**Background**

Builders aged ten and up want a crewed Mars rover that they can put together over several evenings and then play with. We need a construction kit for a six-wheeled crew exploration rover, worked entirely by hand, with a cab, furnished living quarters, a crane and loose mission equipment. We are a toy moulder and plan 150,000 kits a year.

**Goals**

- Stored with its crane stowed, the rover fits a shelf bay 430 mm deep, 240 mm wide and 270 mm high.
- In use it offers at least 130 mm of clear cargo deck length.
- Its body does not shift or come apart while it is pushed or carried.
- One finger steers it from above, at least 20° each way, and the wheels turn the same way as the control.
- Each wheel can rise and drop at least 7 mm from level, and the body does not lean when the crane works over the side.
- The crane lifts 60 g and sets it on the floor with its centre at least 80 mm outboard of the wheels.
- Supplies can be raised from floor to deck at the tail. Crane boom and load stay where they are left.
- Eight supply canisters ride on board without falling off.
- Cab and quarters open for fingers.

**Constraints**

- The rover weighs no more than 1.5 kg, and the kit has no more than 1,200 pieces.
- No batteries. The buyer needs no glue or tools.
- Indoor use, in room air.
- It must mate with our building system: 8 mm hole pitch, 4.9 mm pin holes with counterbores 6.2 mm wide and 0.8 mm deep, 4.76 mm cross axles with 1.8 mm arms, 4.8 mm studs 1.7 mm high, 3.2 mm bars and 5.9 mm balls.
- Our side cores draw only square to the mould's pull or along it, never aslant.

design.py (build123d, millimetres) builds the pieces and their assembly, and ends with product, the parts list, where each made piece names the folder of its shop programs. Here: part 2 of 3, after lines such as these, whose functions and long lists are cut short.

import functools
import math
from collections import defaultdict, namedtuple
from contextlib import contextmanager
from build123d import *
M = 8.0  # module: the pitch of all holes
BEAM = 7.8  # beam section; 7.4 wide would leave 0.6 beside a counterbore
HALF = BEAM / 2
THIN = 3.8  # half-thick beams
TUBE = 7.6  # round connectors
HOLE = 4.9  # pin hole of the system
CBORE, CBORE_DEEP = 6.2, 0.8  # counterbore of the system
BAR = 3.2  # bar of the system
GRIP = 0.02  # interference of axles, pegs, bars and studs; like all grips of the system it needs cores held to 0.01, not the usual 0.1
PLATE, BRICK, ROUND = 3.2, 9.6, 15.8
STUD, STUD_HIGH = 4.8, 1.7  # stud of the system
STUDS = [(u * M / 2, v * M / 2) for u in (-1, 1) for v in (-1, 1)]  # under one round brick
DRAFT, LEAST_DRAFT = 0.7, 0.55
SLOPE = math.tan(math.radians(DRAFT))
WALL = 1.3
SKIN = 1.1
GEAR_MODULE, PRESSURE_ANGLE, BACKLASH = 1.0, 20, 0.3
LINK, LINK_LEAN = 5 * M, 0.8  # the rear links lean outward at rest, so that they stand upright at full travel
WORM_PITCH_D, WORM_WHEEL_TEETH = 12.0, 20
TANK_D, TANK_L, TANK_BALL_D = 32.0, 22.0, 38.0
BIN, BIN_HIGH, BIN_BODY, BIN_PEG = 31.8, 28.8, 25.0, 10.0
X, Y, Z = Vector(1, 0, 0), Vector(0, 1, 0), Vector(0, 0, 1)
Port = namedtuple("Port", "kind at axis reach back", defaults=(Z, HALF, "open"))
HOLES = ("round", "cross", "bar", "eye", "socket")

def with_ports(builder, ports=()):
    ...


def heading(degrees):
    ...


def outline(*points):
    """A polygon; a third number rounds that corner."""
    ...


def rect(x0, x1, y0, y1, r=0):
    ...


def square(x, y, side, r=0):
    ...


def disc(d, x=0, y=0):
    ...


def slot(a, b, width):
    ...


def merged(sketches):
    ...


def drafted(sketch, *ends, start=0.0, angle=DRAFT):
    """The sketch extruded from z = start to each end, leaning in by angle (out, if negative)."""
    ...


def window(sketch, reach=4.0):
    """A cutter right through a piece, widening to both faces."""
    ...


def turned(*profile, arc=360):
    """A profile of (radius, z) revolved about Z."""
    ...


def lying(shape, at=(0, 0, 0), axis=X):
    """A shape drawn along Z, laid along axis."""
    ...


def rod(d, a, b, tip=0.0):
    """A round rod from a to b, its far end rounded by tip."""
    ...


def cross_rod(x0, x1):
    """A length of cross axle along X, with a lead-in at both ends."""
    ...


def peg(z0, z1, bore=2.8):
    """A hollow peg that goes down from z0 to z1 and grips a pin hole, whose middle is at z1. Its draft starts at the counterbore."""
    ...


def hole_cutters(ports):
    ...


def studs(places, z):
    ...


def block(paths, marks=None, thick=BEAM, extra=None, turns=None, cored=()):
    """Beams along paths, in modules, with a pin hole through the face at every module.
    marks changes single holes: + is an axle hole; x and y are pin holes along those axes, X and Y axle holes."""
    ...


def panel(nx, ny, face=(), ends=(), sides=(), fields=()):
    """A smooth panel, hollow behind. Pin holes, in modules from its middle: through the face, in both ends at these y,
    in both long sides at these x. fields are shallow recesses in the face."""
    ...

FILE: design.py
def make_bulkhead():
    return panel(5, 5, face=[(u, v) for u in (-2, 2) for v in (-2, 2)] + [(-1, -2), (1, -2)])


def make_wall_panel():
    return panel(11, 4, face=[(-4, 1.5), (4, 1.5), (-3, -0.5), (3, -0.5)], ends=[-1.5, 0.5], fields=[(-25, 25, 4.5, 12.5)])


def make_side_panel():
    face = [(u, -1.5) for u in (-3, -1, 1, 3)] + [(-3, -0.5), (3, -0.5)]
    return panel(11, 4, face=face, ends=[-0.5, 1.5], fields=[(-34, 34, 2.5, 12.5), (-18, 18, -6.5, -1)])


def make_cell_panel():
    return panel(7, 3, face=[(u, v) for u in (-2, 2) for v in (-1, 1)], ends=[-1], fields=[(-10, 10, -8, 8)])


def make_wing():
    """Flat, tapered and open to its outer edge, +Y, in four bays. The origin is the innermost hole at its root."""
    tip, root = -10 * M - HALF, HALF
    ports = [Port("round", (0, k * M, 0), X, HALF, "slot") for k in range(4)] + [Port("round", (-10 * M, k * M, 0), -X, HALF, "slot") for k in range(2)]
    with BuildPart() as p:
        add(drafted(outline((tip, -HALF, 0.8), (root, -HALF, 0.8), (root, 3 * M + HALF, 0.8), (-M, 3 * M + HALF), (tip + M, M + HALF + 1), (tip, M + HALF, 0.8)), HALF, -HALF))
        add(wing_bays(), mode=Mode.SUBTRACT)
        add(hole_cutters(ports), mode=Mode.SUBTRACT)
    return with_ports(p, ports)


def wing_bays():
    first, pitch = -74.5, 17.6
    return [Plane.XZ * drafted(rect(first + k * pitch, first + (k + 1) * pitch - WALL, -2.85, 2.85), HALF - WALL, start=-3.6 * M) for k in range(4)]


def make_nose_frame():
    """It stands across the nose; the origin is the middle of its bottom bar."""
    marks = {(s * 2, v): "x" for s in (-1, 1) for v in (1, 3)}
    return block([[(-2, 0), (2, 0), (2, 8), (-2, 8), (-2, 0)], [(-2, 4), (2, 4)], [(-2, 6), (2, 6)]], marks)


def make_nose_block():
    return block([[(-3, 0), (3, 0), (3, 1), (-3, 1), (-3, 0)]], {(s * 3, v): "x" for s in (-1, 1) for v in (0, 1)}, extra=rect(-3 * M, 3 * M, 0, M), cored=[(k - 1.5, 0.5) for k in range(4)])


def make_front_arch():
    """It stands across the quarters; the steering shaft passes through its two bars."""
    side = lambda s: [(0, 0), (s * 7, 0), (s * 7, 2), (s * 6, 2), (s * 6, 4), (s * 5, 4), (s * 5, 5), (0, 5)]
    marks = {(0, 0): "y", (0, 5): "y", (-4, 0): "y", (4, 0): "y", (-2, 5): "y", (2, 5): "y"}
    return block([side(-1), side(1)], marks)


def make_rear_arch():
    side = lambda s: [[(0, 0), (s * 7, 0), (s * 7, 3)], [(s * 7, 2), (s * 6, 2), (s * 6, 4)], [(s * 2, 0), (s * 2, 5), (0, 5)]]
    return block(side(-1) + side(1), {(-7, 3): "Y", (7, 3): "Y"})


def make_hinge_block():
    return block([[(0, 0), (-1, 0), (-1, -1)]])


def make_tank_post():
    return block([[(0, 0), (2, 0)]], {(0, 0): "X", (1, 0): "y", (2, 0): "+"})


ROOF_FOOT, ROOF_TOP, ROOF_IN, ROOF_SEAT = 4.6, 19.9, 27.9, 11.9


def make_roof_shell():
    """It hinges about X at the origin; +Y is inward. Two scallops hold the rail, the dish and the antenna."""
    end = 5 * M + HALF
    ports = [Port("round", (s * 4 * M, 0, 0), X * s, HALF, "pocket") for s in (-1, 1)]
    ports += [Port("cross", (s * k * M, 0, M), Z, HALF, "blind") for s in (-1, 1) for k in (3, 4)]
    ports += [Port("cross", (s * 4 * M, 2 * M, 2 * M), Z, HALF, "blind") for s in (-1, 1)]
    ports += [Port("round", (s * 2 * M, 3 * M, 2 * M), Y, HALF, "pocket") for s in (-1, 1)]

    def hull(wall):
        foot = ROOF_FOOT - (wall > 0)
        side = outline((wall - HALF - 0.1, foot), (wall - HALF + 0.2, 10.5 - wall / 2, 3), (3 + wall / 3, 17.4 - wall, 14), (11, ROOF_TOP - wall, 6), (ROOF_IN + 2, ROOF_TOP - wall), (ROOF_IN + 2, foot))
        body = lying(drafted(side, end + 2, start=-end - 2, angle=0)) & drafted(rect(wall - end, end - wall, -8, ROOF_IN + 0.15 - wall), ROOF_TOP + 1, start=foot)
        for s in (-1, 1):
            body -= drafted(rect(s * 27 - 9.3 - wall, s * 27 + 9.3 + wall, -9, 4.3 + wall, 2), ROOF_TOP + 1, start=ROOF_SEAT - wall, angle=-3)
        return body

    with BuildPart() as room:
        add(hull(SKIN + 0.05))
        for s in (-1, 1):
            add(drafted(rect(s * 28 - 7.9, s * 28 + 7.9, -8, HALF), ROOF_TOP, start=2, angle=-DRAFT), mode=Mode.SUBTRACT)
            add(drafted(disc(TUBE, s * 4 * M, 2 * M), ROOF_TOP, start=10.8, angle=-DRAFT), mode=Mode.SUBTRACT)
            add(drafted(rect(s * 2 * M - HALF, s * 2 * M + HALF, 2 * M + 5.1, ROOF_IN + 1), ROOF_TOP, start=2 * M - HALF, angle=-DRAFT), mode=Mode.SUBTRACT)
    with BuildPart() as p:
        add(hull(0))
        add(room.part, mode=Mode.SUBTRACT)
        for s in (-1, 1):
            seat = sorted((s * (4 * M - HALF + CBORE_DEEP), s * (4 * M + 3.8)))
            add(drafted(rect(*seat, -3.8, 3.8), 2.9, start=ROOF_FOOT + 0.1))
            lug = lying(drafted(outline((-3.7, 4), (-3.65, -3.65, 3.6), (3.65, -3.65, 3.6), (3.7, 4)), 9, start=-9, angle=0), (s * 4 * M, 0, 0))
            add(lug & drafted(rect(*seat, -5, 5), -5, start=4))
        add(hole_cutters(ports), mode=Mode.SUBTRACT)
    return with_ports(p, ports)


def make_shoulder_panel():
    """A curved skin on a middle rib. +X is outward and +Y up; the origin is the hole of its tab."""
    ports = [Port("round", (0, 0, 0)), Port("round", (-3 * M, 3 * M, 0))]
    skin = lambda t: [(HALF - t, 4.4), (0.2 - t, 27 - t / 3, 12 - t), (-8 - t / 3, 35.9 - t, 8 - t), (-27.6, 35.9 - t)]
    with BuildPart() as p:
        add(drafted(outline(*skin(0), *skin(1.6)[::-1]), 1.5 * M - 0.1, 0.1 - 1.5 * M))
        add(drafted(outline(*skin(0.8), (-27.6, 3 * M), (-22, 22), (-9, 22, 6), (-3, 2)), 0.9, -0.9))
        add(drafted(merged([disc(BEAM), rect(0, HALF - 0.2, 0, 5.5), disc(BEAM, -3 * M, 3 * M)]), HALF, -HALF))
        add(hole_cutters(ports), mode=Mode.SUBTRACT)
    return with_ports(p, ports)


def make_tank_drum():
    """Four hoops and four ribs on a drum along X, cored from both ends to a web with an axle hole."""
    r, half = TANK_D / 2, TANK_L / 2
    wall = [(r - 2.6, 0), (r - 2.6, 5), (r - 0.6, 5.5), (r - 0.6, 6.7), (r - 1.8, 7.1), (r - 1.8, 8.6), (r, 9.1), (r, half - 0.4), (r - 0.5, half), (r - 3.7, half), (r - 4, 0.8), (4, 0.8), (3.8, HALF), (0, HALF)]
    ports = [Port("cross", (0, 0, 0), X)]
    with BuildPart() as p:
        add(lying(turned(*wall[1:], *[(a, -z) for a, z in wall[:0:-1]])))
        for k in range(4):
            add(Rot(90 * k, 0, 0) * drafted(rect(-5.6, 5.6, -0.7, 0.7), r - 0.9, start=r - 3, angle=3))
        add(hole_cutters(ports), mode=Mode.SUBTRACT)
    return with_ports(p, ports)


def make_tank_cap():
    ports = [Port("cross", (0, 0, 1.9), Z, 1.9, "blind")]
    with BuildPart() as p:
        add(turned((0, 0), (4, 0), (4.2, 0.6), (12, 0.6), (12.2, 0), (13.6, 0), (13.4, 2.2, 1), (10, 2.2), (9.8, 1.8), (8.6, 1.8), (8.4, 2.2), (4.6, 2.2), (4.4, 3.8), (0, 3.8)))
        with PolarLocations(9.2, 8):
            Cylinder(0.7, 8, mode=Mode.SUBTRACT)
        add(hole_cutters(ports), mode=Mode.SUBTRACT)
    return with_ports(p, ports)


BALL_VENT = 14.2


def half_ball(through):
    r = TANK_BALL_D / 2
    ports = [Port("cross", (0, 0, HALF + 0.1), -Z, HALF, "blind")]
    with BuildPart() as p:
        with BuildSketch(Plane.XZ):
            add((disc(2 * r) - disc(2 * r - 3)) & rect(0, r + 1, 0, r + 1))
        revolve(axis=Axis.Z)
        add(turned((0, 0.1), (3.7, 0.1), (3.95, r - 1.2), (0, r - 1.2)))
        if through:
            add(drafted(slot((0, BALL_VENT), (0, r), 5.6), r, start=0.5, angle=-DRAFT) & Solid.make_sphere(r - 0.4))
            add(Pos(0, BALL_VENT, 0) * turned((0, 0), (1.6, 0), (1.85, r), (0, r)), mode=Mode.SUBTRACT)
            add(turned((0, M), (HOLE / 2 + 0.1, M), (HOLE / 2 + 0.25, r + 1), (0, r + 1)), mode=Mode.SUBTRACT)
            ports = [ports[0]._replace(axis=Z)]
        else:
            add(turned((0, M - 0.2), (1.7, M - 0.2), (1.5, r - 3), (0, r - 3)), mode=Mode.SUBTRACT)
        add(hole_cutters(ports), mode=Mode.SUBTRACT)
    return with_ports(p, ports)


def make_front_half_ball():
    return half_ball(True)


def make_rear_half_ball():
    return half_ball(False)


# ---------------------------------------------------------------- round bricks and lamps
NOTCH, EYE_TILE, EYE_TILE_HOLE = STUD_HIGH + 0.1, 4.0, 4.7


def round_brick(high, top_d=ROUND, side_hole=False, eye=False):
    """A round cup with four studs, on a tube with an axle hole. The tube and four notches in the rim clutch the studs below."""
    r, top, tube = ROUND / 2, top_d / 2 - high * SLOPE, math.hypot(*STUDS[0]) - STUD / 2 + 0.3
    ports = [Port("cross", (0, 0, high / 2), -Z, high / 2)] if not eye else [Port("cross", (0, 0, (high - 1.2) / 2), -Z, (high - 1.2) / 2, "blind")]
    with BuildPart() as p:
        add(turned((0, 0), (tube, 0), (tube + high * SLOPE, high - 1.1), (max(top - 1.2, 4.4), high - 1.1), (r - 1.15, NOTCH + 0.1), (r - 1.1, 0), (r - 0.02, 0), (r, NOTCH), (top, high), (0, high)))
        add(drafted(merged(disc(STUD - GRIP, x, y) for x, y in STUDS), NOTCH, start=-0.1, angle=0), mode=Mode.SUBTRACT)
        for a in (45, 135, 225, 315):
            add(Rot(0, 0, a) * drafted(rect(5, 9, -1.5, 1.5), NOTCH, start=-0.1), mode=Mode.SUBTRACT)
        ports.append(Port("socket", (0, 0, 0), -Z, 1))
        if top_d == ROUND and not eye:
            add(studs(STUDS, high) & drafted(disc(2 * top - 0.1), high + 2, start=high - 1, angle=0))
            ports.append(Port("stud", (0, 0, high), Z, 1))
        if side_hole:
            ports.append(Port("bar", (r - 1.9, 0, high / 2), X, 1.9, "through"))
            add(drafted(rect(3, r - 0.9, -2.7, 2.7), NOTCH + 0.2, start=high - 0.5))
        if eye:
            add(Plane.XZ * drafted(outline((-4, high - 0.5), (4, high - 0.5), (3.9, high + 8.6, 3.8), (-3.9, high + 8.6, 3.8)), 9, start=-9, angle=0) & drafted(rect(-5, 5, -2, 2), 15, start=high - 0.5))
            add(lying(turned((0, -3), (2.5, -3), (2.45, 0), (2.5, 3), (0, 3)), (0, 0, high + EYE_TILE_HOLE), Y), mode=Mode.SUBTRACT)
        add(hole_cutters(ports), mode=Mode.SUBTRACT)
    return with_ports(p, ports)


def make_round_brick():
    return round_brick(BRICK)


def make_valve_brick():
    return round_brick(BRICK, side_hole=True)


def make_round_plate():
    return round_brick(PLATE)


def make_eye_tile():
    return round_brick(EYE_TILE, eye=True)


def make_nose_cone():
    return round_brick(BRICK, top_d=10.8)


def make_cylinder_mount():
    """A square collar with an axle hole, room for four studs, and a peg along -X."""
    r = ROUND / 2
    ports = [Port("cross", (0, 0, 0)), Port("peg", (-r - 2, 0, 0), -X, 2.5)]
    with BuildPart() as p:
        add(drafted(outline((-r, -r, 0.8), (r, -r, 4), (r, r, 4), (-r, r, 0.8)), HALF, -HALF))
        add(window(merged(disc(HOLE, x, y) for x, y in STUDS)), mode=Mode.SUBTRACT)
        add(lying(peg(0.2, -HALF), (-r, 0, 0)))
        add(hole_cutters(ports), mode=Mode.SUBTRACT)
    return with_ports(p, ports)


def make_head_lamp():
    """A cone with a stud in front; its peg goes into the pin hole below z = 0."""
    with BuildPart() as p:
        add(turned((6.6, 0), (7.8, 0), (7.75, 2.2), (5.6, 8), (2.4, 8), (2.35, 9.7), (1.4, 9.7), (1.35, 7.9), (0, 7.9), (0, 6.8), (4.8, 6.8), (6.55, 2)))
        add(peg(7, -HALF))
    return with_ports(p, [Port("peg", (0, 0, -2), -Z, 2.5)])


def make_lamp_holder():
    """A round plate with a bar hole; its peg goes into the pin hole below z = 0."""
    ports = [Port("bar", (0, 0, 1.6), Z, 1.6, "blind"), Port("peg", (0, 0, -2), -Z, 2.5)]
    with BuildPart() as p:
        add(turned((0, 0), (HALF, 0), (HALF - 0.05, PLATE), (0, PLATE)))
        add(peg(0.2, -HALF))
        add(hole_cutters(ports), mode=Mode.SUBTRACT)
    return with_ports(p, ports)


def make_round_tile():
    """A plain cap; its peg goes into the pin hole below z = 0."""
    with BuildPart() as p:
        add(turned((1.35, 0), (HALF, 0), (HALF - 0.05, PLATE, 0.3), (0, PLATE), (0, PLATE - WALL), (1.3, PLATE - WALL)))
        add(peg(0.2, -HALF))
    return with_ports(p, [Port("peg", (0, 0, -2), -Z, 2.5)])


def bar_peg(z0, z1):
    """A solid peg that goes from z0 to its tip at z1 and grips a bar hole over its length."""
    tip = (BAR + GRIP) / 2
    return turned((0, z0), (tip, z0), (tip, z1 + 0.2), (tip - 0.1, z1), (0, z1))


def make_lens():
    """A round stud on a plate; its peg goes into the bar hole below z = 0."""
    with BuildPart() as p:
        add(turned((0, 0), (HALF, 0), (HALF - 0.05, 1.8, 0.5), (2.4, 1.8), (2.35, 3.4), (1.3, 3.4), (1.25, 0.8), (0, 0.8)))
        add(bar_peg(0.2, -3.1))
    return with_ports(p, [Port("rod", (0, 0, -1.5), -Z, 1.6)])


def make_valve():
    """A hollow stud; its peg goes into the bar hole below z = 0."""
    with BuildPart() as p:
        add(turned((0, 0), (2.9, 0), (2.85, 2.6, 0.4), (1.6, 2.6), (1.55, 0.8), (0, 0.8)))
        add(bar_peg(0.2, -3.1))
    return with_ports(p, [Port("rod", (0, 0, -1.5), -Z, 1.6)])


def dish(d, deep):
    """A shallow shell, open toward +Z, with a bar hole in its boss."""
    r = d / 2
    ports = [Port("bar", (0, 0, 0), Z, 2.2, "straight")]
    with BuildPart() as p:
        add(turned((0, -2.2), (2.7, -2.2), (2.8, -0.7), (r * 0.6, deep * 0.2 - 0.7, r), (r, deep - 1), (r, deep), (r - 0.9, deep), (r * 0.58, deep * 0.2 + 0.5, r), (2.8, 0.5), (2.7, 2.2), (0, 2.2)))
        add(hole_cutters(ports), mode=Mode.SUBTRACT)
    return with_ports(p, ports)


def make_dish():
    return dish(24, 4)


def make_small_dish():
    return dish(16, 3)


def on_axle_foot(*shapes, ports=()):
    """A fitting along +X on one module of cross axle."""
    with BuildPart() as p:
        add(cross_rod(0.15 - M, 0.7))
        add(rod(5, (0.1, 0, 0), (1.4, 0, 0)))
        add(list(shapes))
    return with_ports(p, [Port("axle", (-M / 2, 0, 0), X, M / 2), *ports])


def make_dish_stalk():
    return on_axle_foot(rod(BAR + GRIP, (1, 0, 0), (18, 0, 0), 0.5), ports=[Port("rod", (9, 0, 0), X, 9)])


def make_antenna():
    return on_axle_foot(lying(turned((0, 1), (1.5, 1), (0.8, 54.4), (1.35, 55, 0.3), (1.35, 57, 1.2), (0, 57))))


def make_hammer():
    return on_axle_foot(rod(BAR, (1, 0, 0), (7.6, 0, 0)), drafted(rect(7, 15, -6, 6, 1.5), 3.4, -3.4) - drafted(rect(8.5, 13.5, -4.5, 4.5), 1.8, start=-3.5))


def make_wrench():
    return on_axle_foot(rod(2.8, (1, 0, 0), (14, 0, 0)), drafted(disc(8.4, 16, 0) - slot((16.5, 0), (24, 0), BAR), 1.5, -1.5))


def make_drill():
    """A cross head on a bar along +X."""
    with BuildPart() as p:
        add(rod(BAR + GRIP, (-3, 0, 0), (14, 0, 0), 0.6))
        add(rod(BAR, (10, -4.5, 0), (10, 4.5, 0), 0.5))
        add(Pos(10, 0, 0) * turned((0, -3), (2.2, -3), (2.4, 0), (2.2, 3), (0, 3)))
    return with_ports(p, [Port("rod", (-1.5, 0, 0), X, 1.6)])


def make_nozzle():
    """The coupling of the fuel cell's hose, along +X from its axle hole."""
    ports = [Port("cross", (THIN / 2, 0, 0), -X, THIN / 2 + 0.2, "blind")]
    with BuildPart() as p:
        add(lying(turned((0, 0), (3.3, 0), (3.3, 4), (HALF, 4.2), (HALF, 5.2), (1.6, 6.4), (1.6, 9), (2.2, 9.2), (2.2, 12, 0.8), (0, 12))))
        add(hole_cutters(ports), mode=Mode.SUBTRACT)
    return with_ports(p, ports)


# ---------------------------------------------------------------- cab
def make_window_bar():
    """A hub with a pin hole along Y, and a bar that runs back and outward: thick at its ends, thin between."""
    way, start = heading(30), Vector(3.2, -0.6, 0)
    ports = [Port("round", (0, 0, 0), -Y, HALF, "open")]
    with BuildPart() as p:
        add(rod(BEAM, (0, -HALF, 0), (0, HALF, 0)))
        add(rod(4.2, start, start + way * 36))
        for a, b in ((1.5, 15), (28, 43)):
            add(lying(turned((0, a), (2, a), (3.4, a + 0.6), (3.4, b - 0.6), (2, b), (0, b)), start, way))
            add(window(slot(start + way * (a + 3.6), start + way * (b - 2.8), 2.2)), mode=Mode.SUBTRACT)
        add(hole_cutters(ports), mode=Mode.SUBTRACT)
    return with_ports(p, ports)


def make_door_post():
    """+X is forward and +Y up; the door's pin stands in its nose."""
    return block([[(0, 1), (0, 0), (1, 0), (1, 1)], [(0, 1), (2, 1)]], {(0, 0): "x", (0, 1): "x", (2, 1): "y"}, extra=rect(0, M, 0, M), cored=[(0.6, 0.5)])


UPRIGHT_AT = 21.0


def door_bar(thick_end, tip, upright=0):
    """A hub with a pin hole along Y, and a tube along +X that ends in a bar."""
    ports = [Port("round", (0, 0, 0), Y)]
    with BuildPart() as p:
        add(rod(BEAM, (0, -HALF, 0), (0, HALF, 0)))
        add(lying(turned((0, 1.5), (3.5, 1.5), (3.5, thick_end - 0.6), (1.7, thick_end), (1.7, tip, 0.8), (0, tip))))
        if upright:
            add(rod(4, (UPRIGHT_AT, 2, 0), (UPRIGHT_AT, upright, 0), 1))
        for s in (-1, 1):
            add(drafted(slot((5.8, 0), (thick_end - 3, 0), 2), s * 1.2, start=s * 4), mode=Mode.SUBTRACT)
        add(hole_cutters(ports), mode=Mode.SUBTRACT)
    return with_ports(p, ports)


def make_door_bar():
    return door_bar(30, 46, 18)


def make_door_stub():
    return door_bar(10, 17)


def make_step_block():
    return block([[(0, 0), (3, 0)]], {(3, 0): "X"})


def make_seat_back():
    """It faces +Z and stands along +Y on the pin hole at the origin."""
    shape = lambda t: outline((t - 11.9, t - HALF, 1), (11.9 - t, t - HALF, 1), (11.9 - t, 27 - t, 3), (7 - t, 29 - t), (7 - t, 36 - t, 3), (t - 7, 36 - t, 3), (t - 7, 29 - t), (t - 11.9, 27 - t, 3))
    ports = [Port("round", (0, 0, 0), -Y, HALF, "pocket")]
    with BuildPart() as p:
        add(drafted(shape(0), HALF, -HALF))
        add(drafted(shape(WALL) - square(0, -1, M), HALF - SKIN, start=-4), mode=Mode.SUBTRACT)
        for s in (-1, 1):
            add(drafted(slot((s * 9.4, 7), (s * 9.4, 23), 3), HALF + 1.4, start=HALF - 0.1, angle=20))
        add(hole_cutters(ports), mode=Mode.SUBTRACT)
    return with_ports(p, ports)


def make_seat_base():
    return panel(2, 2, face=[(0.5, 0.5), (-0.5, 0.5)])


def make_screen():
    """It stands along +X on its bar."""
    with BuildPart() as p:
        add(rod(BAR + GRIP, (-3, 0, 0), (11, 0, 0), 0.8))
        add(drafted(rect(0.5, 11.5, 0.5, 20, 1.5), 0.8, -0.8))
    return with_ports(p, [Port("rod", (-1.5, 0, 0), X, 1.6)])


def make_steering_wheel():
    with BuildPart() as p:
        add(drafted(merged([disc(15) - disc(11.4), disc(6), *[slot((0, 0), heading(a) * 6.3, 1.6) for a in (0, 120, 240)]]), 4.8, start=3))
        add(peg(3.2, -HALF))
    return with_ports(p, [Port("peg", (0, 0, -2), -Z, 2.5)])


# ---------------------------------------------------------------- fittings of the quarters
def fitting(*rooms, wells=(), reliefs=()):
    """Hollow boxes (sketch, inner sketch, height) beside an ear with a pin hole at the origin.
    Wells (x, y, diameter, top, depth) are sunk into them; reliefs (sketch, foot, top) stand on them."""
    ports = [Port("round", (0, 0, 0))]
    with BuildPart() as p:
        add(drafted(rect(-HALF, HALF, -HALF, 5, 0.8), HALF, start=-HALF))
        for outer, _, high in rooms:
            add(drafted(outer, high - HALF, start=-HALF))
        for _, inside, high in rooms:
            add(drafted(inside, high - HALF - WALL, start=-4), mode=Mode.SUBTRACT)
        for x, y, d, top, deep in wells:
            add(drafted(disc(d + 2 * WALL, x, y), top - HALF - deep - WALL, start=top - HALF - 0.2, angle=12))
            add(drafted(disc(d, x, y), top - HALF - deep, start=top - HALF + 0.1, angle=12), mode=Mode.SUBTRACT)
        for sketch, foot, top in reliefs:
            add(drafted(sketch, top - HALF, start=max(foot - 0.2, 0) - HALF))
        add(hole_cutters(ports), mode=Mode.SUBTRACT)
    return with_ports(p, ports)


def box_room(x0, x1, y0, y1, high, r=2.0):
    return rect(x0, x1, y0, y1, r), rect(x0 + WALL, x1 - WALL, y0 + WALL, y1 - WALL, r - WALL), high


def make_fridge():
    """A door with a handle on its side, and a sink on top."""
    return fitting(box_room(-7.9, 7.9, 4.1, 26, 26), wells=[(0, 18, 9, 26, 3)], reliefs=[(rect(-8.5, -7.2, 7, 23), 0, 24), (rect(-9.2, -7.4, 8, 9.6), 0, 18), (slot((0, 8), (0, 11), 1.8), 26, 28)])


def make_bench():
    return fitting(box_room(-7.9, 7.9, 4.1, 27, 8), box_room(3, 7.6, 4.4, 26.7, 20), reliefs=[(rect(-6.5, 1.8, y, y + 9, 1.5), 8, 8.8) for y in (6, 16.2)])


def make_table():
    """Two plates are sunk into it."""
    return fitting(box_room(-7, 7, 4.1, 27, 14, 5), wells=[(0, y, 6, 14, 0.8) for y in (10.5, 20.5)])


def make_toilet():
    """A bowl with a seat, and a cistern with a button."""
    return fitting(box_room(-6, 6, 4.1, 22, 9, 5.5), box_room(-7, 7, 20.7, 27.5, 18), wells=[(0, 12, 6.4, 9, 4)],
                   reliefs=[(disc(10.6, 0, 12) - disc(7.2, 0, 12), 9, 9.8), (disc(3, 0, 24), 18, 18.8)])


def make_treadmill():
    """A slatted belt, and a desk with a screen."""
    slats = [(rect(x, x + 1.8, 6.5, 17.6), 4, 4.5) for x in range(-6, 14, 3)]
    return fitting(box_room(-15.5, 15.5, 4.1, 20, 4), box_room(-15.2, -8, 4.4, 19.7, 18), reliefs=[*slats, (rect(-13.6, -9.6, 8, 16, 0.8), 18, 18.6)])


def make_shower():
    """A tray with a drain, and a column with a riser and a tap."""
    return fitting(box_room(-8.5, 8.5, 4.1, 27, 3), box_room(-8.2, 8.2, 18.5, 26.7, 24), wells=[(0, 11, 5, 3, 0.8)],
                   reliefs=[(rect(-1.1, 1.1, 17.2, 19.2), 3, 23), (rect(3, 5, 17.6, 19.2), 3, 12)])


# ---------------------------------------------------------------- loose equipment
BIN_STUDS = [(3 * x, 3 * y) for x, y in STUDS]


def bin_holes():
    return [(x * BIN_PEG, y * BIN_PEG) for x in (-1, 0, 1) for y in (-1, 0, 1) if x or y]


def bin_plate(studded):
    """Eight bar holes take the walls and windows; under the studded top they are blind."""
    blind = (PLATE - WALL) / 2
    ports = [Port("bar", (x, y, blind - 0.05), -Z, blind, "straight") if studded else Port("bar", (x, y, PLATE / 2), Z, PLATE / 2) for x, y in bin_holes()]
    ports.append(Port("cross", (0, 0, PLATE / 2), Z, PLATE / 2))
    with BuildPart() as p:
        add(drafted(square(0, 0, BIN, 0.4), PLATE))
        if studded:
            add(studs(BIN_STUDS, PLATE))
        add(hole_cutters(ports), mode=Mode.SUBTRACT)
    return with_ports(p, ports)


def make_bin_plate():
    return bin_plate(False)


def make_bin_top():
    return bin_plate(True)

def bin_side(section, pegs):
    """A wall that lies in XY and stands along X, with bars at both ends at these y."""
    ports = [Port("rod", (s * (BIN_HIGH / 2 + PLATE), y, 0), X, PLATE) for s in (-1, 1) for y in pegs]
    with BuildPart() as p:
        add(section)
        for y in pegs:
            add([rod(BAR + GRIP, (0, y, 0), (s * (BIN_HIGH / 2 + 2 * PLATE - WALL), y, 0), 0.3) for s in (-1, 1)])
    return with_ports(p, ports)


def make_bin_wall():
    half, out = BIN_HIGH / 2, BIN_BODY / 2
    shell = drafted(rect(-half, half, -out, out), out - BIN_PEG, -2.7) - drafted(rect(-half + WALL, half - WALL, -8.3, 8.3), 1.2, start=-3.1)
    return bin_side(shell, (-BIN_PEG, BIN_PEG))


def make_bin_window():
    half = BIN_HIGH / 2
    return bin_side(drafted(rect(-half, half, -6.8, 6.8), 1.8, -0.2, start=0.0), (0,))


def lid_notches():
    return [Rot(0, 0, 45 + 90 * k) * drafted(rect(13, 18, -HOLE / 2, HOLE / 2), NOTCH, start=-0.1) for k in range(4)]


def make_bin_lid():
    """A round lid, hollow below, with a seat for the eye tile; four notches fit the bin's studs."""
    ports = [Port("cross", (0, 0, 1.0), Z, 1.0)]
    with BuildPart() as p:
        add(turned((0, 0), (8.8, 0), (9.4, 2.6), (14, 2.6), (14.2, 0), (15.6, 0), (15.5, 4, 0.6), (8.2, 4), (8.1, 2), (0, 2)))
        add(lid_notches(), mode=Mode.SUBTRACT)
        add(hole_cutters(ports), mode=Mode.SUBTRACT)
    return with_ports(p, ports)


def make_beacon_mast():
    with BuildPart() as p:
        add(rod(BAR + GRIP, (0, 0, 0), (46, 0, 0), 0.4))
    return with_ports(p, [Port("rod", (23, 0, 0), X, 23)])


def make_collar():
    ports = [Port("bar", (0, 0, 0), Z, 1.6, "straight")]
    with BuildPart() as p:
        add(turned((0, -1.6), (3.1, -1.6), (3.15, 0), (HALF, 0), (HALF, 1.6), (0, 1.6)))
        add(hole_cutters(ports), mode=Mode.SUBTRACT)
    return with_ports(p, ports)


def make_lantern():
    """A cage with a carrying handle, along X from the bar hole in its foot."""
    ports = [Port("bar", (1.5, 0, 0), -X, 1.5, "straight")]
    with BuildPart() as p:
        for x0, x1 in ((0, 3), (11, 13)):
            add(lying(turned((0, x0), (4, x0), (5.2, x0 + 0.4), (5.2, x1 - 0.3), (0, x1))))
        add(lying(turned((0, 12), (2.6, 12), (2.1, 15.5), (0, 15.6))))
        add(drafted(rect(1, 21.5, -5.3, 5.3, 1.6) - rect(2, 20.1, -4, 4, 0.6), 0.9, -0.9))
        add(rod(2.8, (20.8, -2.2, 0), (20.8, 2.2, 0)))
        add(hole_cutters(ports), mode=Mode.SUBTRACT)
    return with_ports(p, ports)


def make_lantern_glass():
    ports = [Port("bar", (0, 0, 0), Z, 3.8)]
    with BuildPart() as p:
        add(drafted(disc(7.4), 3.8, -3.8))
        add(hole_cutters(ports), mode=Mode.SUBTRACT)
    return with_ports(p, ports)


def make_small_wheel():
    ports = [Port("cross", (0, 0, 0))]
    half = [(7, 3, 0.8), (5.2, 3), (5, 1.4), (3.8, 1.4), (3.6, HALF), (0, HALF)]
    with BuildPart() as p:
        add(turned((7.1, 0), *half, *[(q[0], -q[1], *q[2:]) for q in half[::-1]]))
        add(hole_cutters(ports), mode=Mode.SUBTRACT)
    return with_ports(p, ports)


def make_pin_wheel():
    """A small wheel on a long hub, which turns on a pin."""
    ports = [Port("round", (0, 0, -M), -Z, HALF, "pocket")]
    seat = HALF - M - CBORE_DEEP
    tread = [(5.6, 1), (5.7, 3), (7, 3, 0.8)]
    with BuildPart() as p:
        add(turned((0, -M - HALF), (0, seat), (2.95, seat), (3.1, 3), (4.2, 3), (4.3, 1), *tread, (7.1, 0),
                   *[(q[0], -q[1], *q[2:]) for q in tread[::-1]], (4.1, -1), (HALF, -M - HALF)))
        add(hole_cutters(ports), mode=Mode.SUBTRACT)
    return with_ports(p, ports)


def make_lifting_handle():
    """A bar for the hook, along X between two ringed barrels on legs with pin holes."""
    grip, high = 1.5 * M, 1.3 * M
    ports = [Port("round", (s * M, 0, 0)) for s in (-1, 1)] + [Port("cross", (s * (grip - 3.2), high, 0), X * s, 3.2, "blind") for s in (-1, 1)]
    with BuildPart() as p:
        half = [(BAR / 2, 3.6), (4.2, 3.9), (4.2, 5), (3.4, 5.3), (3.4, 10.4), (4.2, 10.7), (4.2, grip), (0, grip)]
        add(lying(turned(*half, *[(r, -z) for r, z in half[::-1]]), (0, high, 0)))
        for s in (-1, 1):
            add(drafted(disc(BEAM, s * M, 0), HALF, -HALF))
            add(drafted(rect(s * M - 3.2, s * M + 3.2, 1, high - 1), 1.8, -1.8))
        add(hole_cutters(ports), mode=Mode.SUBTRACT)
    return with_ports(p, ports)


def make_cell_end():
    return block([[(-2, 1), (-2, 0), (2, 0), (2, 1)], [(0, 0), (0, 2)]], {(-2, 1): "Y", (2, 1): "Y", (-2, 0): "+", (2, 0): "+"})


def make_cage_base():
    """The floor on which the companion stands."""
    return panel(10, 5, face=[(u, v) for u in (-3.5, 4.5) for v in (-2, 2)], sides=[-4.5, -2.5, -0.5, 1.5])


RAMP_LONG = 2.9  # modules
RAMP_END, RAMP_NOSE = (RAMP_LONG - 1) * M / 2 + HALF, 10.0
RAMP_AT, RAMP_SLOPE = 2.15, 11.6  # modules from its hinge to its middle; degrees


def make_cage_ramp():
    """A plate with a hollow nose, +X, that slopes to the ground. Its other edge clears the floor's corner, so that it folds up behind the companion."""
    plate, side = panel(RAMP_LONG, 5, sides=[2 - RAMP_AT, 3 - RAMP_AT]), 2 * M + HALF - 1
    slope = lambda t: lying(drafted(outline((RAMP_END - 1, -5), (RAMP_END + RAMP_NOSE + 1 - 2 * t, -5), (RAMP_END + RAMP_NOSE - 2 * t, -2.7), (RAMP_END - 1, HALF - 0.1 - 1.3 * t)), side + 1, start=-side - 1, angle=0), axis=-Y)
    with BuildPart() as p:
        add(plate)
        add(slope(0) & drafted(rect(RAMP_END - 0.9, RAMP_END + RAMP_NOSE + 2, -side, side), HALF, -HALF))
        add(slope(SKIN) & drafted(rect(RAMP_END, RAMP_END + RAMP_NOSE, WALL - side, side - WALL), HALF, start=-HALF - 0.1), mode=Mode.SUBTRACT)
    return with_ports(p, plate.ports)


# ---------------------------------------------------------------- putting the kit together
# Places are in modules. come is the side from which a piece is pushed on, or its moves from its place outward.
BLACK, WHITE, ORANGE, GREY, DARK, BLUE, RED, YELLOW = "Black", "White", "Orange", "Grey", "Dark grey", "Blue", "Red", "Yellow"
TAN, BROWN, GREEN, GOLD, CLEAR, CLEAR_BLUE, STEEL = "Tan", "Brown", "Green", "Gold", "Clear", "Clear blue", "Steel"
FINISH = {BLACK: "#1c1c1f plastic", WHITE: "#f3f1ea plastic", ORANGE: "#e8540f plastic", GREY: "#a4a8ac plastic", DARK: "#63666a plastic",
          BLUE: "#1565c8 plastic", RED: "#c8161c plastic", YELLOW: "#f7d117 plastic", TAN: "#d9c08c plastic", BROWN: "#6e3520 plastic",
          GREEN: "#25b04a plastic", GOLD: "#d4af45 plastic", CLEAR: "clear", CLEAR_BLUE: "#7fd8ea clear plastic", STEEL: "zinc steel"}
HOLDS = {("pin", "round"): "snap", ("ball", "eye"): "snap", ("axle", "cross"): "press", ("peg", "round"): "press", ("rod", "bar"): "press",
         ("stud", "socket"): "press"}
SIDES = {-1: "left", 1: "right"}


def material(mould):
    words = set(mould.split())
    if words & {"pin", "axle", "link", "gear", "clutch", "turntable"} and not words & {"tube", "hanger", "wheel", "base"}:
        return "acetal (POM)"
    return {"tyre": "TPE", "worm": "PA6", "steering rack": "PA6", "antenna": "PP", "actuator screw": "cold-heading steel C10C",
            "lens": "PC", "screen": "PC", "bin window": "PC", "lantern glass": "PC"}.get(mould, "ABS")


@functools.cache
def moulded(mould):
    part = globals()["make_" + mould.replace(" ", "_")]()
    box = part.bounding_box(optimal=False)
    return part, [Vector(x, y, z) for x in (box.min.X, box.max.X) for y in (box.min.Y, box.max.Y) for z in (box.min.Z, box.max.Z)]


pieces, places, bodies, loose, sockets, plugs = {}, defaultdict(list), defaultdict(list, {"front section": []}), [], [], []
joints, loops, couples, extra_joins = [], [], [], []
frames, moving_now, benches = [Plane.XY], ["rear frame"], [{"steps": [], "corners": []}]


def here(cell):
    return frames[-1].from_local_coords(Vector(cell) * M)


def toward(way):
    return frames[-1].from_local_coords(Vector(way)) - frames[-1].origin


def listed(vector):
    return [round(v, 12) + 0.0 for v in vector]


@contextmanager
def within(at, x=X, z=Z):
    frames.append(Plane(here(at), x_dir=toward(x), z_dir=toward(z)))
    yield
    frames.pop()


@contextmanager
def moving(body):
    moving_now.append(body)
    yield
    moving_now.pop()


def step(names, corners, come, about=None, **more):
    """One step of the order; a straight way in starts beyond all that is on the bench."""
    bench, entry = benches[-1], {"put": names, **more}
    if about is not None:
        entry["at"] = listed(here(about))
    if isinstance(come, list):
        entry["path"] = [listed(toward(move) * M) for move in come]
    elif come is not None and bench["corners"]:
        way = toward(come).normalized()
        along = lambda points: [p[0] * way.X + p[1] * way.Y + p[2] * way.Z for p in points]
        entry |= {"from": listed(way), "travel": math.ceil(max(max(along(bench["corners"])) - min(along(corners)), M) + 2)}
    bench["steps"].append(entry)
    bench["corners"] += corners


@contextmanager
def aside(name, come, **more):
    """What is put inside is built on a bench of its own, and then goes on as one."""
    benches.append({"steps": [], "corners": []})
    yield
    built = benches.pop()
    benches[-1]["steps"].append({"group": name, "steps": built["steps"]})
    step(["@" + name], built["corners"], come, **more)


def lay(colour, mould, at, x, z):
    """Records one copy; gives its name and the corners of its box."""
    part, corners = moulded(mould)
    piece, plane = f"{colour} {mould}", Plane(here(at), x_dir=toward(x), z_dir=toward(z))
    pieces[piece] = {"folder": mould.replace(" ", "_"), "material": material(mould), "finish": FINISH[colour]}
    places[piece].append(plane.location)
    name = f"{piece}-{len(places[piece])}"
    (loose if moving_now[-1] == "loose" else bodies[moving_now[-1]]).append(name)
    origin, axes = tuple(plane.origin), list(zip(plane.x_dir, plane.y_dir, plane.z_dir))
    turn = lambda v: tuple(a * v.X + b * v.Y + c * v.Z for a, b, c in axes)
    world = lambda v: tuple(o + t for o, t in zip(origin, turn(v)))
    for p in part.ports:
        (sockets if p.kind in HOLES else plugs).append((name, p.kind, world(p.at), turn(p.axis), p.reach))
    return name, [world(c) for c in corners]


def square_to(way):
    return Z if abs(Vector(way).normalized().Z) < 0.01 else Y if abs(Vector(way).normalized().Y) < 0.01 else X


def put(colour, mould, at, come=None, x=None, y=None, z=None, **more):
    """One piece with its origin at a place, and one or two of its axes."""
    if x is None:
        x = y.cross(z) if y else square_to(z)
    name, corners = lay(colour, mould, at, x, z or (x.cross(y) if y else square_to(x)))
    step([name], corners, come, **more)
    return name


def put_beam(colour, a, b, holes, come=None, kind="beam"):
    a, b = Vector(a), Vector(b)
    return put(colour, f"{kind} {round((b - a).length) + 1}", (a + b) / 2, holes if come is None else come, (b - a).normalized(), z=holes)


def put_cross_beam(colour, a, b, end_holes, come=None):
    return put_beam(colour, a, b, end_holes, come, "cross beam")


def put_frame(colour, a, b, come=None):
    (_, flat), (short, _), (long, along) = sorted(((round(abs(v)) + 1, way) for v, way in zip(Vector(b) - Vector(a), (X, Y, Z))), key=lambda q: q[0])
    return put(colour, f"frame {short}x{long}", (Vector(a) + Vector(b)) / 2, come, along, z=flat)


def put_axle(at, modules, come, along=None, z=None, colour=None):
    """An axle by its middle; short ones are red, even ones black and odd ones grey."""
    return put(colour or (RED if modules == 2 else GREY if modules % 2 else BLACK), f"axle {modules}", at, come, along or come, z=z)


def put_pins(cells, way, modules=2, free=False, come=None, colour=None):
    """Pins whose first ends go into these holes and which stand out along way; a long pin's collar stops at the last hole it meets.
    One that is pushed through from behind goes in with its long end first."""
    mould = ("long " if modules == 3 else "") + ("free pin" if free else "pin")
    colour = colour or {"pin": BLACK, "long pin": BLUE, "free pin": GREY, "long free pin": TAN}[mould]
    laid, from_behind = [], isinstance(come, list) and come[0].dot(way) < 0
    for cell in cells:
        middle = Vector(cell) + way * (modules - 1) / 2
        spot = tuple(here(middle))
        deep = modules == 3 and not from_behind and any(math.dist(s[2], spot) < 0.5 for s in sockets)
        laid.append(lay(colour, mould, middle, -way if deep else way, square_to(way)))
    step([name for name, _ in laid], [c for _, corners in laid for c in corners], come or way)
    return [name for name, _ in laid]


def put_lamp(at, way, holder=BLACK, lens=CLEAR):
    """A holder in the pin hole at this place, and a lens in the holder."""
    face = Vector(at) + way * (HALF / M)
    put(holder, "lamp holder", face, way, z=way)
    if lens:
        put(lens, "lens", face + way * (PLATE / M), way, z=way)


def joint(name, on, at, axis, kind="hinge", **more):
    """The body of this name moves on another."""
    joints.append({"name": name, "type": kind, "on": on, "moves": name, "at": listed(here(at)), "axis": listed(toward(axis)), **more})


def loop(a, b, at, axis, **more):
    loops.append({"between": [a, b], "at": listed(here(at)), "axis": listed(toward(axis)), **more})


def slant(degrees):
    """A direction in the XZ plane, raised from +X."""
    return Vector(math.cos(math.radians(degrees)), 0, math.sin(math.radians(degrees)))


def found_joins():
    """Every pin, axle, peg, bar, stud and ball is joined to each hole of its kind that lies on it."""
    pairs = {}
    for name, kind, at, axis, reach in plugs:
        for other, hole, spot, way, _ in sockets:
            if (kind, hole) in HOLDS and (far := math.dist(at, spot)) < reach + 1.5:
                along = sum((s - a) * w for s, a, w in zip(spot, at, axis))
                if far ** 2 - along ** 2 < 0.01 and (kind == "ball" or abs(sum(a * b for a, b in zip(axis, way))) > 0.99):
                    pairs[name, other] = HOLDS[kind, hole]
    return [[*pair, how] for pair, how in pairs.items()] + extra_joins


def copies(piece):
    part = moulded(pieces[piece]["folder"].replace("_", " "))[0]
    return [Part(part.wrapped.Moved(place.wrapped)) for place in places[piece]]


# ---------------------------------------------------------------- the rover, in modules; the nose is toward -X
FRONT_AXLE, MIDDLE_AXLE, REAR_AXLE, DECK = -14, 0, 10, 14
SLIDE = 12 * M
LOCK_X, LOCK_Z = -6, 11
CRANE_AT, SLEW, BOOM_ANGLE, HOOK_DROP = (12, -5), 13, 47, 6.6
HOOK_RAISED = 300  # degrees of the winch that lift the hook clear of the tanks
CLEAR_OF_TANKS = 30  # degrees of slew at which the raised boom can fold
LIFT_AT, LIFT_ANGLE = 16, -math.degrees(math.atan2(3, 4))
CAB_PIVOT, KNOB_X, DOOR = (-20, 17), -10, 20
named, wheels, cord = {}, [], []


def build_deck():
    put_frame(BLACK, (0, -3, DECK), (10, 3, DECK))
    put(BLACK, "panel 5x9", (5, 0, DECK), Z, X, Y)
    put_pins([(0, j, DECK) for j in (-2, 2)], -X)
    with aside("front deck", -X):
        put_frame(BLACK, (-5, -3, DECK), (-1, 3, DECK))
        put(BLACK, "panel 3x5", (-3, 0, DECK), Z, Y, z=Z)
        put_pins([(-2, 0, DECK)], X, 3)
    put_pins([(10, 0, DECK)], X)
    put_pins([(10, j, DECK) for j in (-2, 2)], X, 3)
    with aside("rear deck", X):
        put_frame(BLACK, (11, -3, DECK), (15, 3, DECK))
        put(BLACK, "bay panel", (13, 0, DECK), Z, Y, z=Z)
    for s in SIDES:
        put_pins([(x, 2 * s, DECK) for x in (3, 7)], Y * s, 3)
        put_pins([(x, 3 * s, DECK) for x in (1, 5)], Y * s)
        put_pins([(x, 3 * s, DECK) for x in (12, 14)], Y * s, 2 if s > 0 else 3)
        put(WHITE, "panel 5x11", (3, 6 * s, DECK), Y * s, X, Y)
        for x in (3, 4):
            put_lamp((x, 8 * s, DECK), Y * s)
    put_frame(WHITE, (9, 4, DECK), (15, 8, DECK), Y)
    for x in (10, 12):
        put_lamp((x, 8, DECK), Y)
    # The crane stands on four rows of beams at the left rear corner; the second leaves two gaps for the turntable's ears.
    put_beam(BLACK, (9, -4, DECK), (15, -4, DECK), -Y)
    put_pins([(10, -4, DECK)], -Y)
    for x in (9, 14):
        put_beam(BLACK, (x, -5, DECK), (x + 1, -5, DECK), -Y)
    put(BLACK, "spacer", (*CRANE_AT, DECK), -Y, -Z, z=Y)
    put_pins([(x, -5, DECK) for x in (9, 15)], -Y, 3)
    for j in (-6, -7):
        put_cross_beam(BLACK, (9, j, DECK), (15, j, DECK), -Y)
    put(BLUE, "axle pin", (14, -7, DECK + 0.5), Z, Z)
    put(GREY, "bush", (14, -7, DECK + 1), Z, Z)


def build_axle_unit(name, x, inward):
    """Two arms across the rover keep both wheel carriers upright."""
    upper = name + " upper arm"
    put_pins([(x, j, DECK) for j in (-3, -1, 1, 3)], -Z)
    with aside(name + " unit", -Z):
        put_beam(BLACK, (x - 1, 0, 5), (x - 1, 0, 13), X)
        put_pins([(x - 1, 0, k) for k in (11, 13)], X, 3)
        put_pins([(x - 1, 0, k) for k in (5, 8)], X, 3, free=True)
        put_frame(BLACK, (x, -4, 11), (x, 4, 13), X)
        for body, k in ((name, 5), (upper, 8)):
            with moving(body):
                put_beam(DARK, (x, -5, k), (x, 5, k), X)
        put_beam(BLACK, (x + 1, 0, 5), (x + 1, 0, 13), X)
        for s, side in SIDES.items():
            carrier = f"{name} {side} carrier"
            with moving(carrier):
                put_pins([(x + 1, 5 * s, 5)], -X, 3, free=True)
                put_axle((x, 5 * s, 8), 3, -X, colour=YELLOW)
                put(GREY, "carrier cheek", (x - 1, 6 * s, 8), -X, Y * s, Z)
                put_pins([(x - 1, 6 * s, k) for k in (6, 7, 8)], X, 3)
                put(GREY, "wheel carrier", (x, 6 * s, 8), X, Y * s, Z)
                put(GREY, "carrier cheek", (x + 1, 6 * s, 8), X, Y * s, Z)
            with moving(name):
                put_pins([(x, 4 * s, 5)], X * inward)
                put(BLACK, "pin tube 2", (x + 1.5 * inward, 4 * s, 5), X * inward, X)
                put(BLACK, "ball pin", (x + 3 * inward, 4 * s, 5), X * inward, X * inward)
            joint(carrier, name, (x, 5 * s, 5), X)
            loop(carrier, upper, (x, 5 * s, 8), X)
    joint(name, "rear frame", (x, 0, 5), X, **({"range": RANGE["middle axle"], "holds_by": "load", "lifted": True} if inward > 0 else {}))
    joint(upper, "rear frame", (x, 0, 8), X)


def build_rear_suspension():
    """A rocker and two links on each side join the four wheels in a closed square."""
    build_axle_unit("middle axle", MIDDLE_AXLE, 1)
    build_axle_unit("rear axle", REAR_AXLE, -1)
    between = (MIDDLE_AXLE + REAR_AXLE) / 2
    put_frame(BLACK, (between - 3, 0, 6), (between + 3, 0, 10), -Z)
    for e in (-1, 1):
        put_pins([(between + 2 * e, 0, k) for k in (7, 9)], X * e, 3, come=[-X * e * 2.05, Y * 8])
    for s, side in SIDES.items():
        sideways = [-Z * 1.02, Y * s * 12]
        put_pins([(x, 3 * s, 11) for x in (MIDDLE_AXLE, REAR_AXLE)], -Z, come=sideways)
        put_cross_beam(BLACK, (-4, 3 * s, 10), (10, 3 * s, 10), Z, sideways)
        put_pins([(between, 3 * s, 10)], Y * s, free=True)
        rocker = side + " rocker"
        with moving(rocker), aside(rocker, Y * s):
            put(DARK, "straight connector", (between, 4 * s, 10), None, X, z=Y)
            for e in (-1, 1):
                put(DARK, "ball axle", (between + 2 * e, 4 * s, 10), X * e, X * e)
        joint(rocker, "rear frame", (between, 4 * s, 10), Y)
        for e, unit in ((-1, "middle axle"), (1, "rear axle")):
            link, x = f"{unit} {side} link", between + 2 * e
            with moving(link):  # it is snapped on the lower ball and swung onto the upper one
                swing = {"at": listed(here((x, 4 * s, 5))), "axis": [0, e, 0], "angle": 18}
                lean = (Z * LINK + X * e * LINK_LEAN).normalized()
                put(DARK, "ball link", (x, 4 * s, 5), [-X * e * 0.8, Y * s * 12], lean, Y, turn=swing)
            joint(link, rocker, (x + e * LINK_LEAN / M, 4 * s, 10), lean, "ball")
            loop(link, unit, (x, 4 * s, 5), lean, type="ball")


def build_lift():
    """A knob turns a worm; its wheel swings two pairs of bent arms that keep the platform level from the floor to the deck."""
    x, leg, across = LIFT_AT, slant(LIFT_ANGLE), slant(LIFT_ANGLE - 90)
    wall, worm_x, rails = x - 3, x - 2, (9, 13)
    put_pins([(wall, j, DECK) for j in (-3, 3)], -Z)
    with aside("gearbox", -Z):
        put_frame(BLACK, (wall, -4, 9), (wall, 4, 13))
        put_pins([(wall, j, k) for j in (-4, 4) for k in rails], -X)
        put(BLACK, "gearbox cover", (wall - 1, 0, 11), -X, Y, z=-X)
        put_pins([(wall, j, k) for j in (0, 2) for k in rails], X, 3)
        put_pins([(wall, -2, k) for k in rails], X)
        for k in rails:
            put_cross_beam(BLACK, (worm_x, -4, k), (worm_x, 4, k), X)
        put_pins([(worm_x, j, k) for j in (-4, 4) for k in rails], X)
    with moving("lift knob"):
        worm = put(GREY, "worm", (worm_x, 1, 11), X, Z, X)
        put_axle((worm_x, 1, 12), 7, Z)
        put(BLACK, "gear 12", (worm_x, 1, DECK + 1), Z, X, Y)
    for j in (-4, 0, 2, 4):  # the inner two keep the wheel in mesh
        put(BLACK, "lift bearing", (x, j, 11), X, X, Z)
    for s in SIDES:
        put_pins([(wall, 4 * s, k) for k in (10, 12)], Y * s, colour=BLUE, come=[Y * s * 1.5, X * 8])
        put_beam(BLACK, (wall, 5 * s, 9), (wall, 5 * s, 13), Y * s, [Y * s * 1.5, X * 8])
    with moving("lift"):
        wheel = put(TAN, "gear 20", (x, 1, 11), X, leg, z=Y)
        put_axle((x, 0, 11), 11, Y, z=leg)
    with moving("lift lower arms"):
        put_axle((x, 0, 7), 11, Y)
    top = Vector(x, 0, 11) + leg * 6 - Z * 2
    foot = top - Z * 4
    with aside("lift platform", Z):
        with moving("lift platform"):
            put(DARK, "lift apron", foot - X, None, y=Z, z=-X)
            put_pins([foot - X + Y * j for j in (-2, 2)], X, 3)
            with aside("lift floor", X):
                put_frame(DARK, foot - Y * 3, foot + X * 4 + Y * 3)
                put(DARK, "bay panel", foot + X * 2, Z, Y, z=Z)
            for s in SIDES:
                put_pins([foot + X + Y * 3 * s], Y * s)
                put_pins([foot + X * 3 + Y * 3 * s], Y * s, 3)
                put(DARK, "l beam 5x5", foot + Y * 4 * s, Y * s, X, Z)
                put_pins([foot + X * 4 + Y * 4 * s], Y * s)
                put(BLACK, "lift toe", foot + X * 3.5 + Y * 5 * s, Y * s, X, Z)
        for s in SIDES:  # gripping pins have no play that would let the platform droop
            with moving("lift"):
                put(BLUE, "axle pin", top + Y * 4.5 * s, Y * s, Y * s, z=Z)
            with moving("lift lower arms"):
                put(TAN, "axle pin", foot + Y * 4.5 * s, Y * s, Y * s, z=leg)
    for s in SIDES:
        with moving("lift"):
            put(DARK, "lift arm", (x, 5 * s, 11), Y * s, leg, across)
        with moving("lift lower arms"):
            put(DARK, "lift arm", foot + Y * 5 * s, Y * s, -leg, -across)
    joint("lift knob", "rear frame", (worm_x, 1, 11), Z, range=[WORM_WHEEL_TEETH * a for a in RANGE["lift"]])
    joint("lift", "rear frame", (x, 0, 11), -Y)
    joint("lift platform", "lift", top, -Y)
    joint("lift lower arms", "lift platform", foot, -Y)
    loop("lift lower arms", "rear frame", (x, 0, 7), Y)
    couples.append({"follows": "lift", "drive": "lift knob", "ratio": 1 / WORM_WHEEL_TEETH, "between": [wheel, worm]})


def build_wings():
    """Wing, side panel and ledge make a channel for each rail of the front section."""
    for s, side in SIDES.items():
        put_pins([(-2, j * s, DECK) for j in (5, 6, 7)], -X, 3)
        for j in (4, 7):
            put_beam(WHITE, (-3, j * s, DECK), (-3, (j + 1) * s, DECK), -X)
        put_beam(BLACK, (-3, 6 * s, 9), (-3, 6 * s, DECK), -X)
        put_pins([(-3, 6 * s, k) for k in (11, 13)], -X)
        with aside(side + " side panel", -X):
            side_panel = put(BLACK, "side panel", (-9, 6 * s, 11.5), y=Z, z=Y * s)
            put_pins([(x, 6 * s, 10) for x in (-12, -8)], -Y * s, colour=BLUE)
            put(BLACK, "ledge", (-9, 5 * s, 10), -Y * s, X, z=Y)
            with moving(side + " lock"):
                grip = put(GREY, "lock pin", (LOCK_X, 6.5 * s, LOCK_Z - 1), -Y * s, Y * s)
                put(YELLOW, "lock handle", (LOCK_X, 7 * s, LOCK_Z), Y * s, Z, z=Y)
                put(YELLOW, "round tile", (LOCK_X, (7 + HALF / M) * s, LOCK_Z + 1), Y * s, z=Y * s)
            named[side + " lock"] = [grip, side_panel]
        put(WHITE, "wing", (-4, 5 * s, DECK), -X, X, Y * s)
        put_pins([(-14, 6 * s, k) for k in (11, 13, DECK)], -X)
        put_beam(BLACK, (-15, 6 * s, 10), (-15, 6 * s, DECK), -X)
    put_pins([(-5, j, DECK) for j in (-3, 3)], -Z)
    put_frame(BLACK, (-5, -4, 11), (-5, 4, 13), -Z)
    put_pins([(-4, j, 10) for j in (-3, 3)], -Z)
    put_cross_beam(BLACK, (-4, -6, 9), (-4, 6, 9), X, -Z)
    put_pins([(-3, j, 9) for j in (-6, 6)], -X, 3)
    put_pins([(-4, j, 9) for j in (-4, 4)], -X, 3)
    put_pins([(-4, 0, 9)], -X)
    put_beam(BLACK, (-5, -6, 9), (-5, 6, 9), -X)
    put_pins([(-5, j * s, k) for s in SIDES for j, k in ((4, 11), (2, 13))], -X)
    put_frame(BLACK, (-6, -4, 7), (-6, 4, 13), -X)  # the front section stops against it
    for s in SIDES:
        put_pins([(-6, 4 * s, 8)], Y * s, colour=BLUE)
        put(BLACK, "lock handle", (-6, 5 * s, 7), Y * s, Z, z=Y)
        put_axle((-6, 4.5 * s, 6), 2, Y * s, colour=YELLOW)


def build_front_axle():
    """A beam that rocks under the platform, with a kingpin at each end."""
    x = FRONT_AXLE
    put_pins([(x + e, j, 11) for e in (-1, 1) for j in (-4, 4)], -Z)
    with aside("front axle", -Z):
        put(BLACK, "axle hanger", (x + 1, 0, 10), None, Y, Z)
        put_pins([(x + 1, 0, 7)], -X, 3, free=True)
        with moving("front axle"), aside("front axle beam", -X):
            put_cross_beam(GREY, (x, -7, 7), (x, 7, 7), Z)
            for s, side in SIDES.items():
                put_pins([(x, j * s, 6) for j in (3, 5)], Z, 3)
                put_beam(GREY, (x, 3 * s, 8), (x, 5 * s, 8), Z)
                with moving(side + " knuckle"):
                    put_axle((x, 7 * s, 7), 3, Z)
                    put(GREY, "knuckle", (x, 7 * s, 6), -Z, Y * s, Z)
                    put(GREY, "steering arm", (x, 7 * s, 8), Z, -X, z=Z)
                    put(RED, "ball pin", (x - 3, 7 * s, 8), -X, -X)
            put_cross_beam(BLACK, (x, -5, 6), (x, 5, 6), Z, -Z)
        put(BLACK, "axle hanger", (x - 1, 0, 10), -X, Y, Z)
    # Uneven ground rocks it, like the rear axles
    joint("front axle", "front section", (x, 0, 7), X, range=RANGE["front axle"], holds_by="load", lifted=True)
    for s, side in SIDES.items():
        track_rod = side + " track rod"
        with moving(track_rod):
            put(DARK, "ball link", (x - 3, 2 * s, 8), -X, Y * s, z=X)
        joint(side + " knuckle", "front axle", (x, 7 * s, 7), Z)
        joint(track_rod, "steering rack", (x - 3, 2 * s, 8), Y, "ball")
        loop(track_rod, side + " knuckle", (x - 3, 7 * s, 8), Y, type="ball")


def build_front_platform():
    """Two frames between the rails; the steering gears lie between them."""
    put_frame(BLACK, (-17, -4, 11), (-7, 4, 11))
    put_pins([(-17, j, 11) for j in (-4, 4)] + [(-7, j, 11) for j in (-2, 2)], Z, 3)
    put_beam(BLACK, (-7, -4, 12), (-7, 4, 12), Z)
    for s in SIDES:
        put_cross_beam(BLACK, (-17, 4 * s, 12), (-11, 4 * s, 12), Z)
    put_frame(BLACK, (-17, -4, 13), (-7, 4, 13), Z)
    put_pins([(-11, j, 12) for j in (-4, 4)], -Z, 3)
    put_pins([(-9, j, 11) for j in (-4, 4)], -Z)
    for x in (-11, -9):
        put_beam(BLACK, (x, -4, 10), (x, 4, 10), -Z)
    put_pins([(x, 0, 10) for x in (-11, -9)], Z)
    put_beam(BLACK, (-15, 0, 11), (-9, 0, 11), Z)
    with moving("steering rack"):
        rack = put(BLACK, "steering rack", (-16, 0, 12), Z, Y, Z)
        put_axle((-16, 0, 11), 11, Y)
        for s in SIDES:
            put(BLACK, "ball pin", (-17, 2 * s, 8), -X, -X)
    # Two idlers, so that the front wheels turn the same way as the knob.
    idlers = []
    for body, x, colour, teeth, turn in (("steering idler", KNOB_X - 2, TAN, 20, 180 / 20), ("rack pinion", KNOB_X - 4, BLACK, 12, 0)):
        with moving(body):
            put(TAN, "free axle pin", (x, 0, 11.5), Z, Z, z=heading(turn))
            idlers.append(put(colour, f"gear {teeth}", (x, 0, 12), Z, heading(turn), z=Z))
    with moving("steering"):
        put_axle((KNOB_X, 0, 11.5), 4, Z)
        put(GREY, "bush", (KNOB_X, 0, 10), -Z, Z)
        pinion = put(BLUE, "gear 12", (KNOB_X, 0, 12), Z, X, Y)
        put(BLACK, "sleeve", (KNOB_X, 0, 13.5), Z, Z)
    joint("steering", "front section", (KNOB_X, 0, 12), Z, range=RANGE["steering"])
    joint("steering idler", "front section", (KNOB_X - 2, 0, 12), Z)
    joint("rack pinion", "front section", (KNOB_X - 4, 0, 12), Z)
    joint("steering rack", "front section", (-16, 0, 11), Y, "slide")
    couples.append({"follows": "steering idler", "drive": "steering", "ratio": -12 / 20, "between": [idlers[0], pinion]})
    couples.append({"follows": "rack pinion", "drive": "steering idler", "ratio": -20 / 12, "between": idlers[::-1]})
    couples.append({"follows": "steering rack", "drive": "rack pinion", "ratio": -math.radians(12 * GEAR_MODULE / 2), "between": [rack, idlers[1]]})
    for s in SIDES:
        put_pins([(x, 4 * s, 13) for x in (-15, -13, -9)], Z, 3)
        put_beam(DARK, (-17, 4 * s, DECK), (-7, 4 * s, DECK), Z)
        put_pins([(x, 4 * s, k) for x in (-10, -8) for k in (11, 13)], Y * s)
        put(GREY, "slide rail", (-1, 5 * s, 12), Y * s, X, Z)


def build_nose():
    put_pins([(-17, j, k) for j in (-1, 1) for k in (11, 13)], -X)
    with aside("nose", -X):
        put(BLACK, "nose frame", (-18, 0, 7), None, Y, Z)
        put_pins([(-18, j, 15) for j in (-2, 2)], -X, 3)
        put(BLACK, "nose block", (-19, 0, 15), -X, Y, Z)
        put_beam(BLACK, (-20, -3, 15), (-20, 3, 15), -X)
        for j in (-3, -1, 1, 3):
            put(GREY, "head lamp", (-20 - HALF / M, j, 15), -X, z=-X)
        # The guard bar stands on two struts.
        rise = slant(138)
        bar = Vector(-18, 0, 10) + rise * 4
        for s, side in SIDES.items():
            put_pins([(-18, 2 * s, 8)], Y * s, colour=BLUE)
            put_pins([(-18, 2 * s, 10)], Y * s, 3)
            put(BLACK, "spacer", (-18, 3 * s, 8), Y * s, z=Y)
            with aside(side + " guard strut", Y * s):
                put(BLACK, "end connector", (-18, 3 * s, 10), None, -rise, z=Y)
                put_axle(Vector(-18, 3 * s, 10) + rise * 1.5, 2, rise)
                put(BLACK, "sleeve", Vector(-18, 3 * s, 10) + rise * 2.5, rise, rise)
                put(BLUE, "axle pin", bar + Y * 3 * s - rise * 0.5, rise, -rise)
            put(WHITE, "tooth", (-18, 4 * s, 10), Y * s, rise, z=Y)
        with aside("guard bar", rise):
            put_axle(bar, 5, Y, z=rise, colour=BLACK)
            put(BLACK, "bush", bar, Y, Y, z=rise)
            for s in SIDES:
                put(BLACK, "bush", bar + Y * s, Y * s, Y, z=rise)
                put(BLACK, "end connector", bar + Y * 3 * s, Y * s, Y * s, z=rise)


def build_cockpit():
    put_pins([(-17, j, 13) for j in (-2, 2)], Z)
    put_frame(BLACK, (-17, -3, 14), (-17, 3, 16), Z)
    put_pins([(-17, j, 16) for j in (-2, 0)], Z)
    put_beam(GREY, (-17, -4, 17), (-17, 4, 17), Z)
    put(BLACK, "steering wheel", (-17 + HALF / M, -3, 16), [X * 0.6, Z * 8], z=X)  # it steers nothing; the knob on the roof does
    for s in SIDES:
        put_lamp((-17, 4 * s, 17), Z, CLEAR_BLUE, None)
        put(CLEAR_BLUE, "screen", (-17, 4 * s, 17 + (HALF + PLATE) / M), Z, Z, -Y * s)
        put(BLUE, "seat base", (-14.5, 3.5 * s, 15), Z, y=-X, z=Z)
        put(BLUE, "seat back", (-13, 4 * s, 15), Z, y=Z, z=-X)


def build_steps():
    """A square loop of connectors stands before each door."""
    for s, side in SIDES.items():
        put_pins([(x, 4 * s, 12) for x in (-14, -12)], Y * s, colour=BLUE)
        with aside(side + " step", [Y * s * 1.02, -X * 12]):
            hub, way = Vector(-14, 5 * s, 12), 180
            for mould, bend in (("connector 45", 45), ("connector 90", 90), ("connector 90", 90), ("elbow", 90)):
                if way < 135:
                    put_axle(hub + slant(way) * 1.5, 2, slant(way), z=Y)
                hub += slant(way) * 3
                put(WHITE, mould, hub, slant(way), slant(way), slant(way - 90))
                way -= bend
            put_axle((-15.5, 5 * s, 12), 2, X)
            put(WHITE, "step block", (-12, 5 * s, 12), X, -X, Z)


def build_pillar(s):
    """Three angle connectors from the cab's pivot to its roof; gives their hubs."""
    hubs = [Vector(CAB_PIVOT[0], 3 * s, CAB_PIVOT[1])]
    put(WHITE, "end connector", hubs[0], None, -slant(67.5), z=Y)
    for mould, way, onward in (("connector 45", 67.5, 22.5), ("connector 22", 22.5, 0)):
        hubs.append(hubs[-1] + slant(way) * 3)
        put(WHITE, mould, hubs[-1], slant(way), -slant(onward), -slant(onward + 90))
    put(BLUE, "axle pin", hubs[-1] + X * 1.5, X, -X)
    put_lamp(hubs[-1], Y * s, WHITE, None)
    return hubs


def build_cab():
    def cheek(s):
        put_pins([(-19, 3 * s, k) for k in (15, 16)], Y * s)
        return put(WHITE, "curved beam", (-19, 4 * s, 15), [Y * s * 1.05, -X * 8], Z, -X)

    right_cheek = cheek(1)
    with moving("cab"), aside("cab", [-Y * 1.05, Z * 12]):
        low, middle, top = (hub - Y * 3 for hub in build_pillar(1))
        pivot = put_pins([hub + Y * 4 for hub in (low, middle)], -Y, 3)[0]
        for colour, hub in ((GREY, low), (WHITE, middle)):
            put(colour, "pin tube 5", hub, -Y, Y)
        put_pins([hub - Y * 2 for hub in (low, middle)], -Y, 3)
        with aside("left pillar", -Y):
            build_pillar(-1)
        for s in SIDES:
            put(WHITE, "window bar", middle + Y * 4 * s, Y * s, X, Y * s)
        roof = top + X * 2
        put_beam(WHITE, roof - Y * 4, roof + Y * 4, X)
        put_pins([roof + Y * j for j in (-4, -1, 1, 4)], X)
        put_cross_beam(WHITE, roof + X - Y * 3, roof + X + Y * 3, X)
        for s, side in SIDES.items():
            hub, down = roof + X + Y * 4 * s, Y * s * math.cos(math.radians(20)) - Z * math.sin(math.radians(20))
            with aside(side + " roof strut", X):
                put(WHITE, "end connector", hub, None, -down, z=X)
                put_axle(hub + down * 1.5, 2, down, z=X)
                put(WHITE, "end connector", hub + down * 3, down, down, z=X)
        put_pins([roof + X + Y * j for j in (-2, 2)], Z)
        put_cross_beam(GREY, roof + X + Z - Y * 3, roof + X + Z + Y * 3, X, Z)
        for j in (-3, -1, 1, 3):
            put_lamp(roof + X + Z + Y * j, -X)
    cheek(-1)
    joint("cab", "front section", low, -Y, range=RANGE["cab"], holds_by=[pivot, right_cheek])
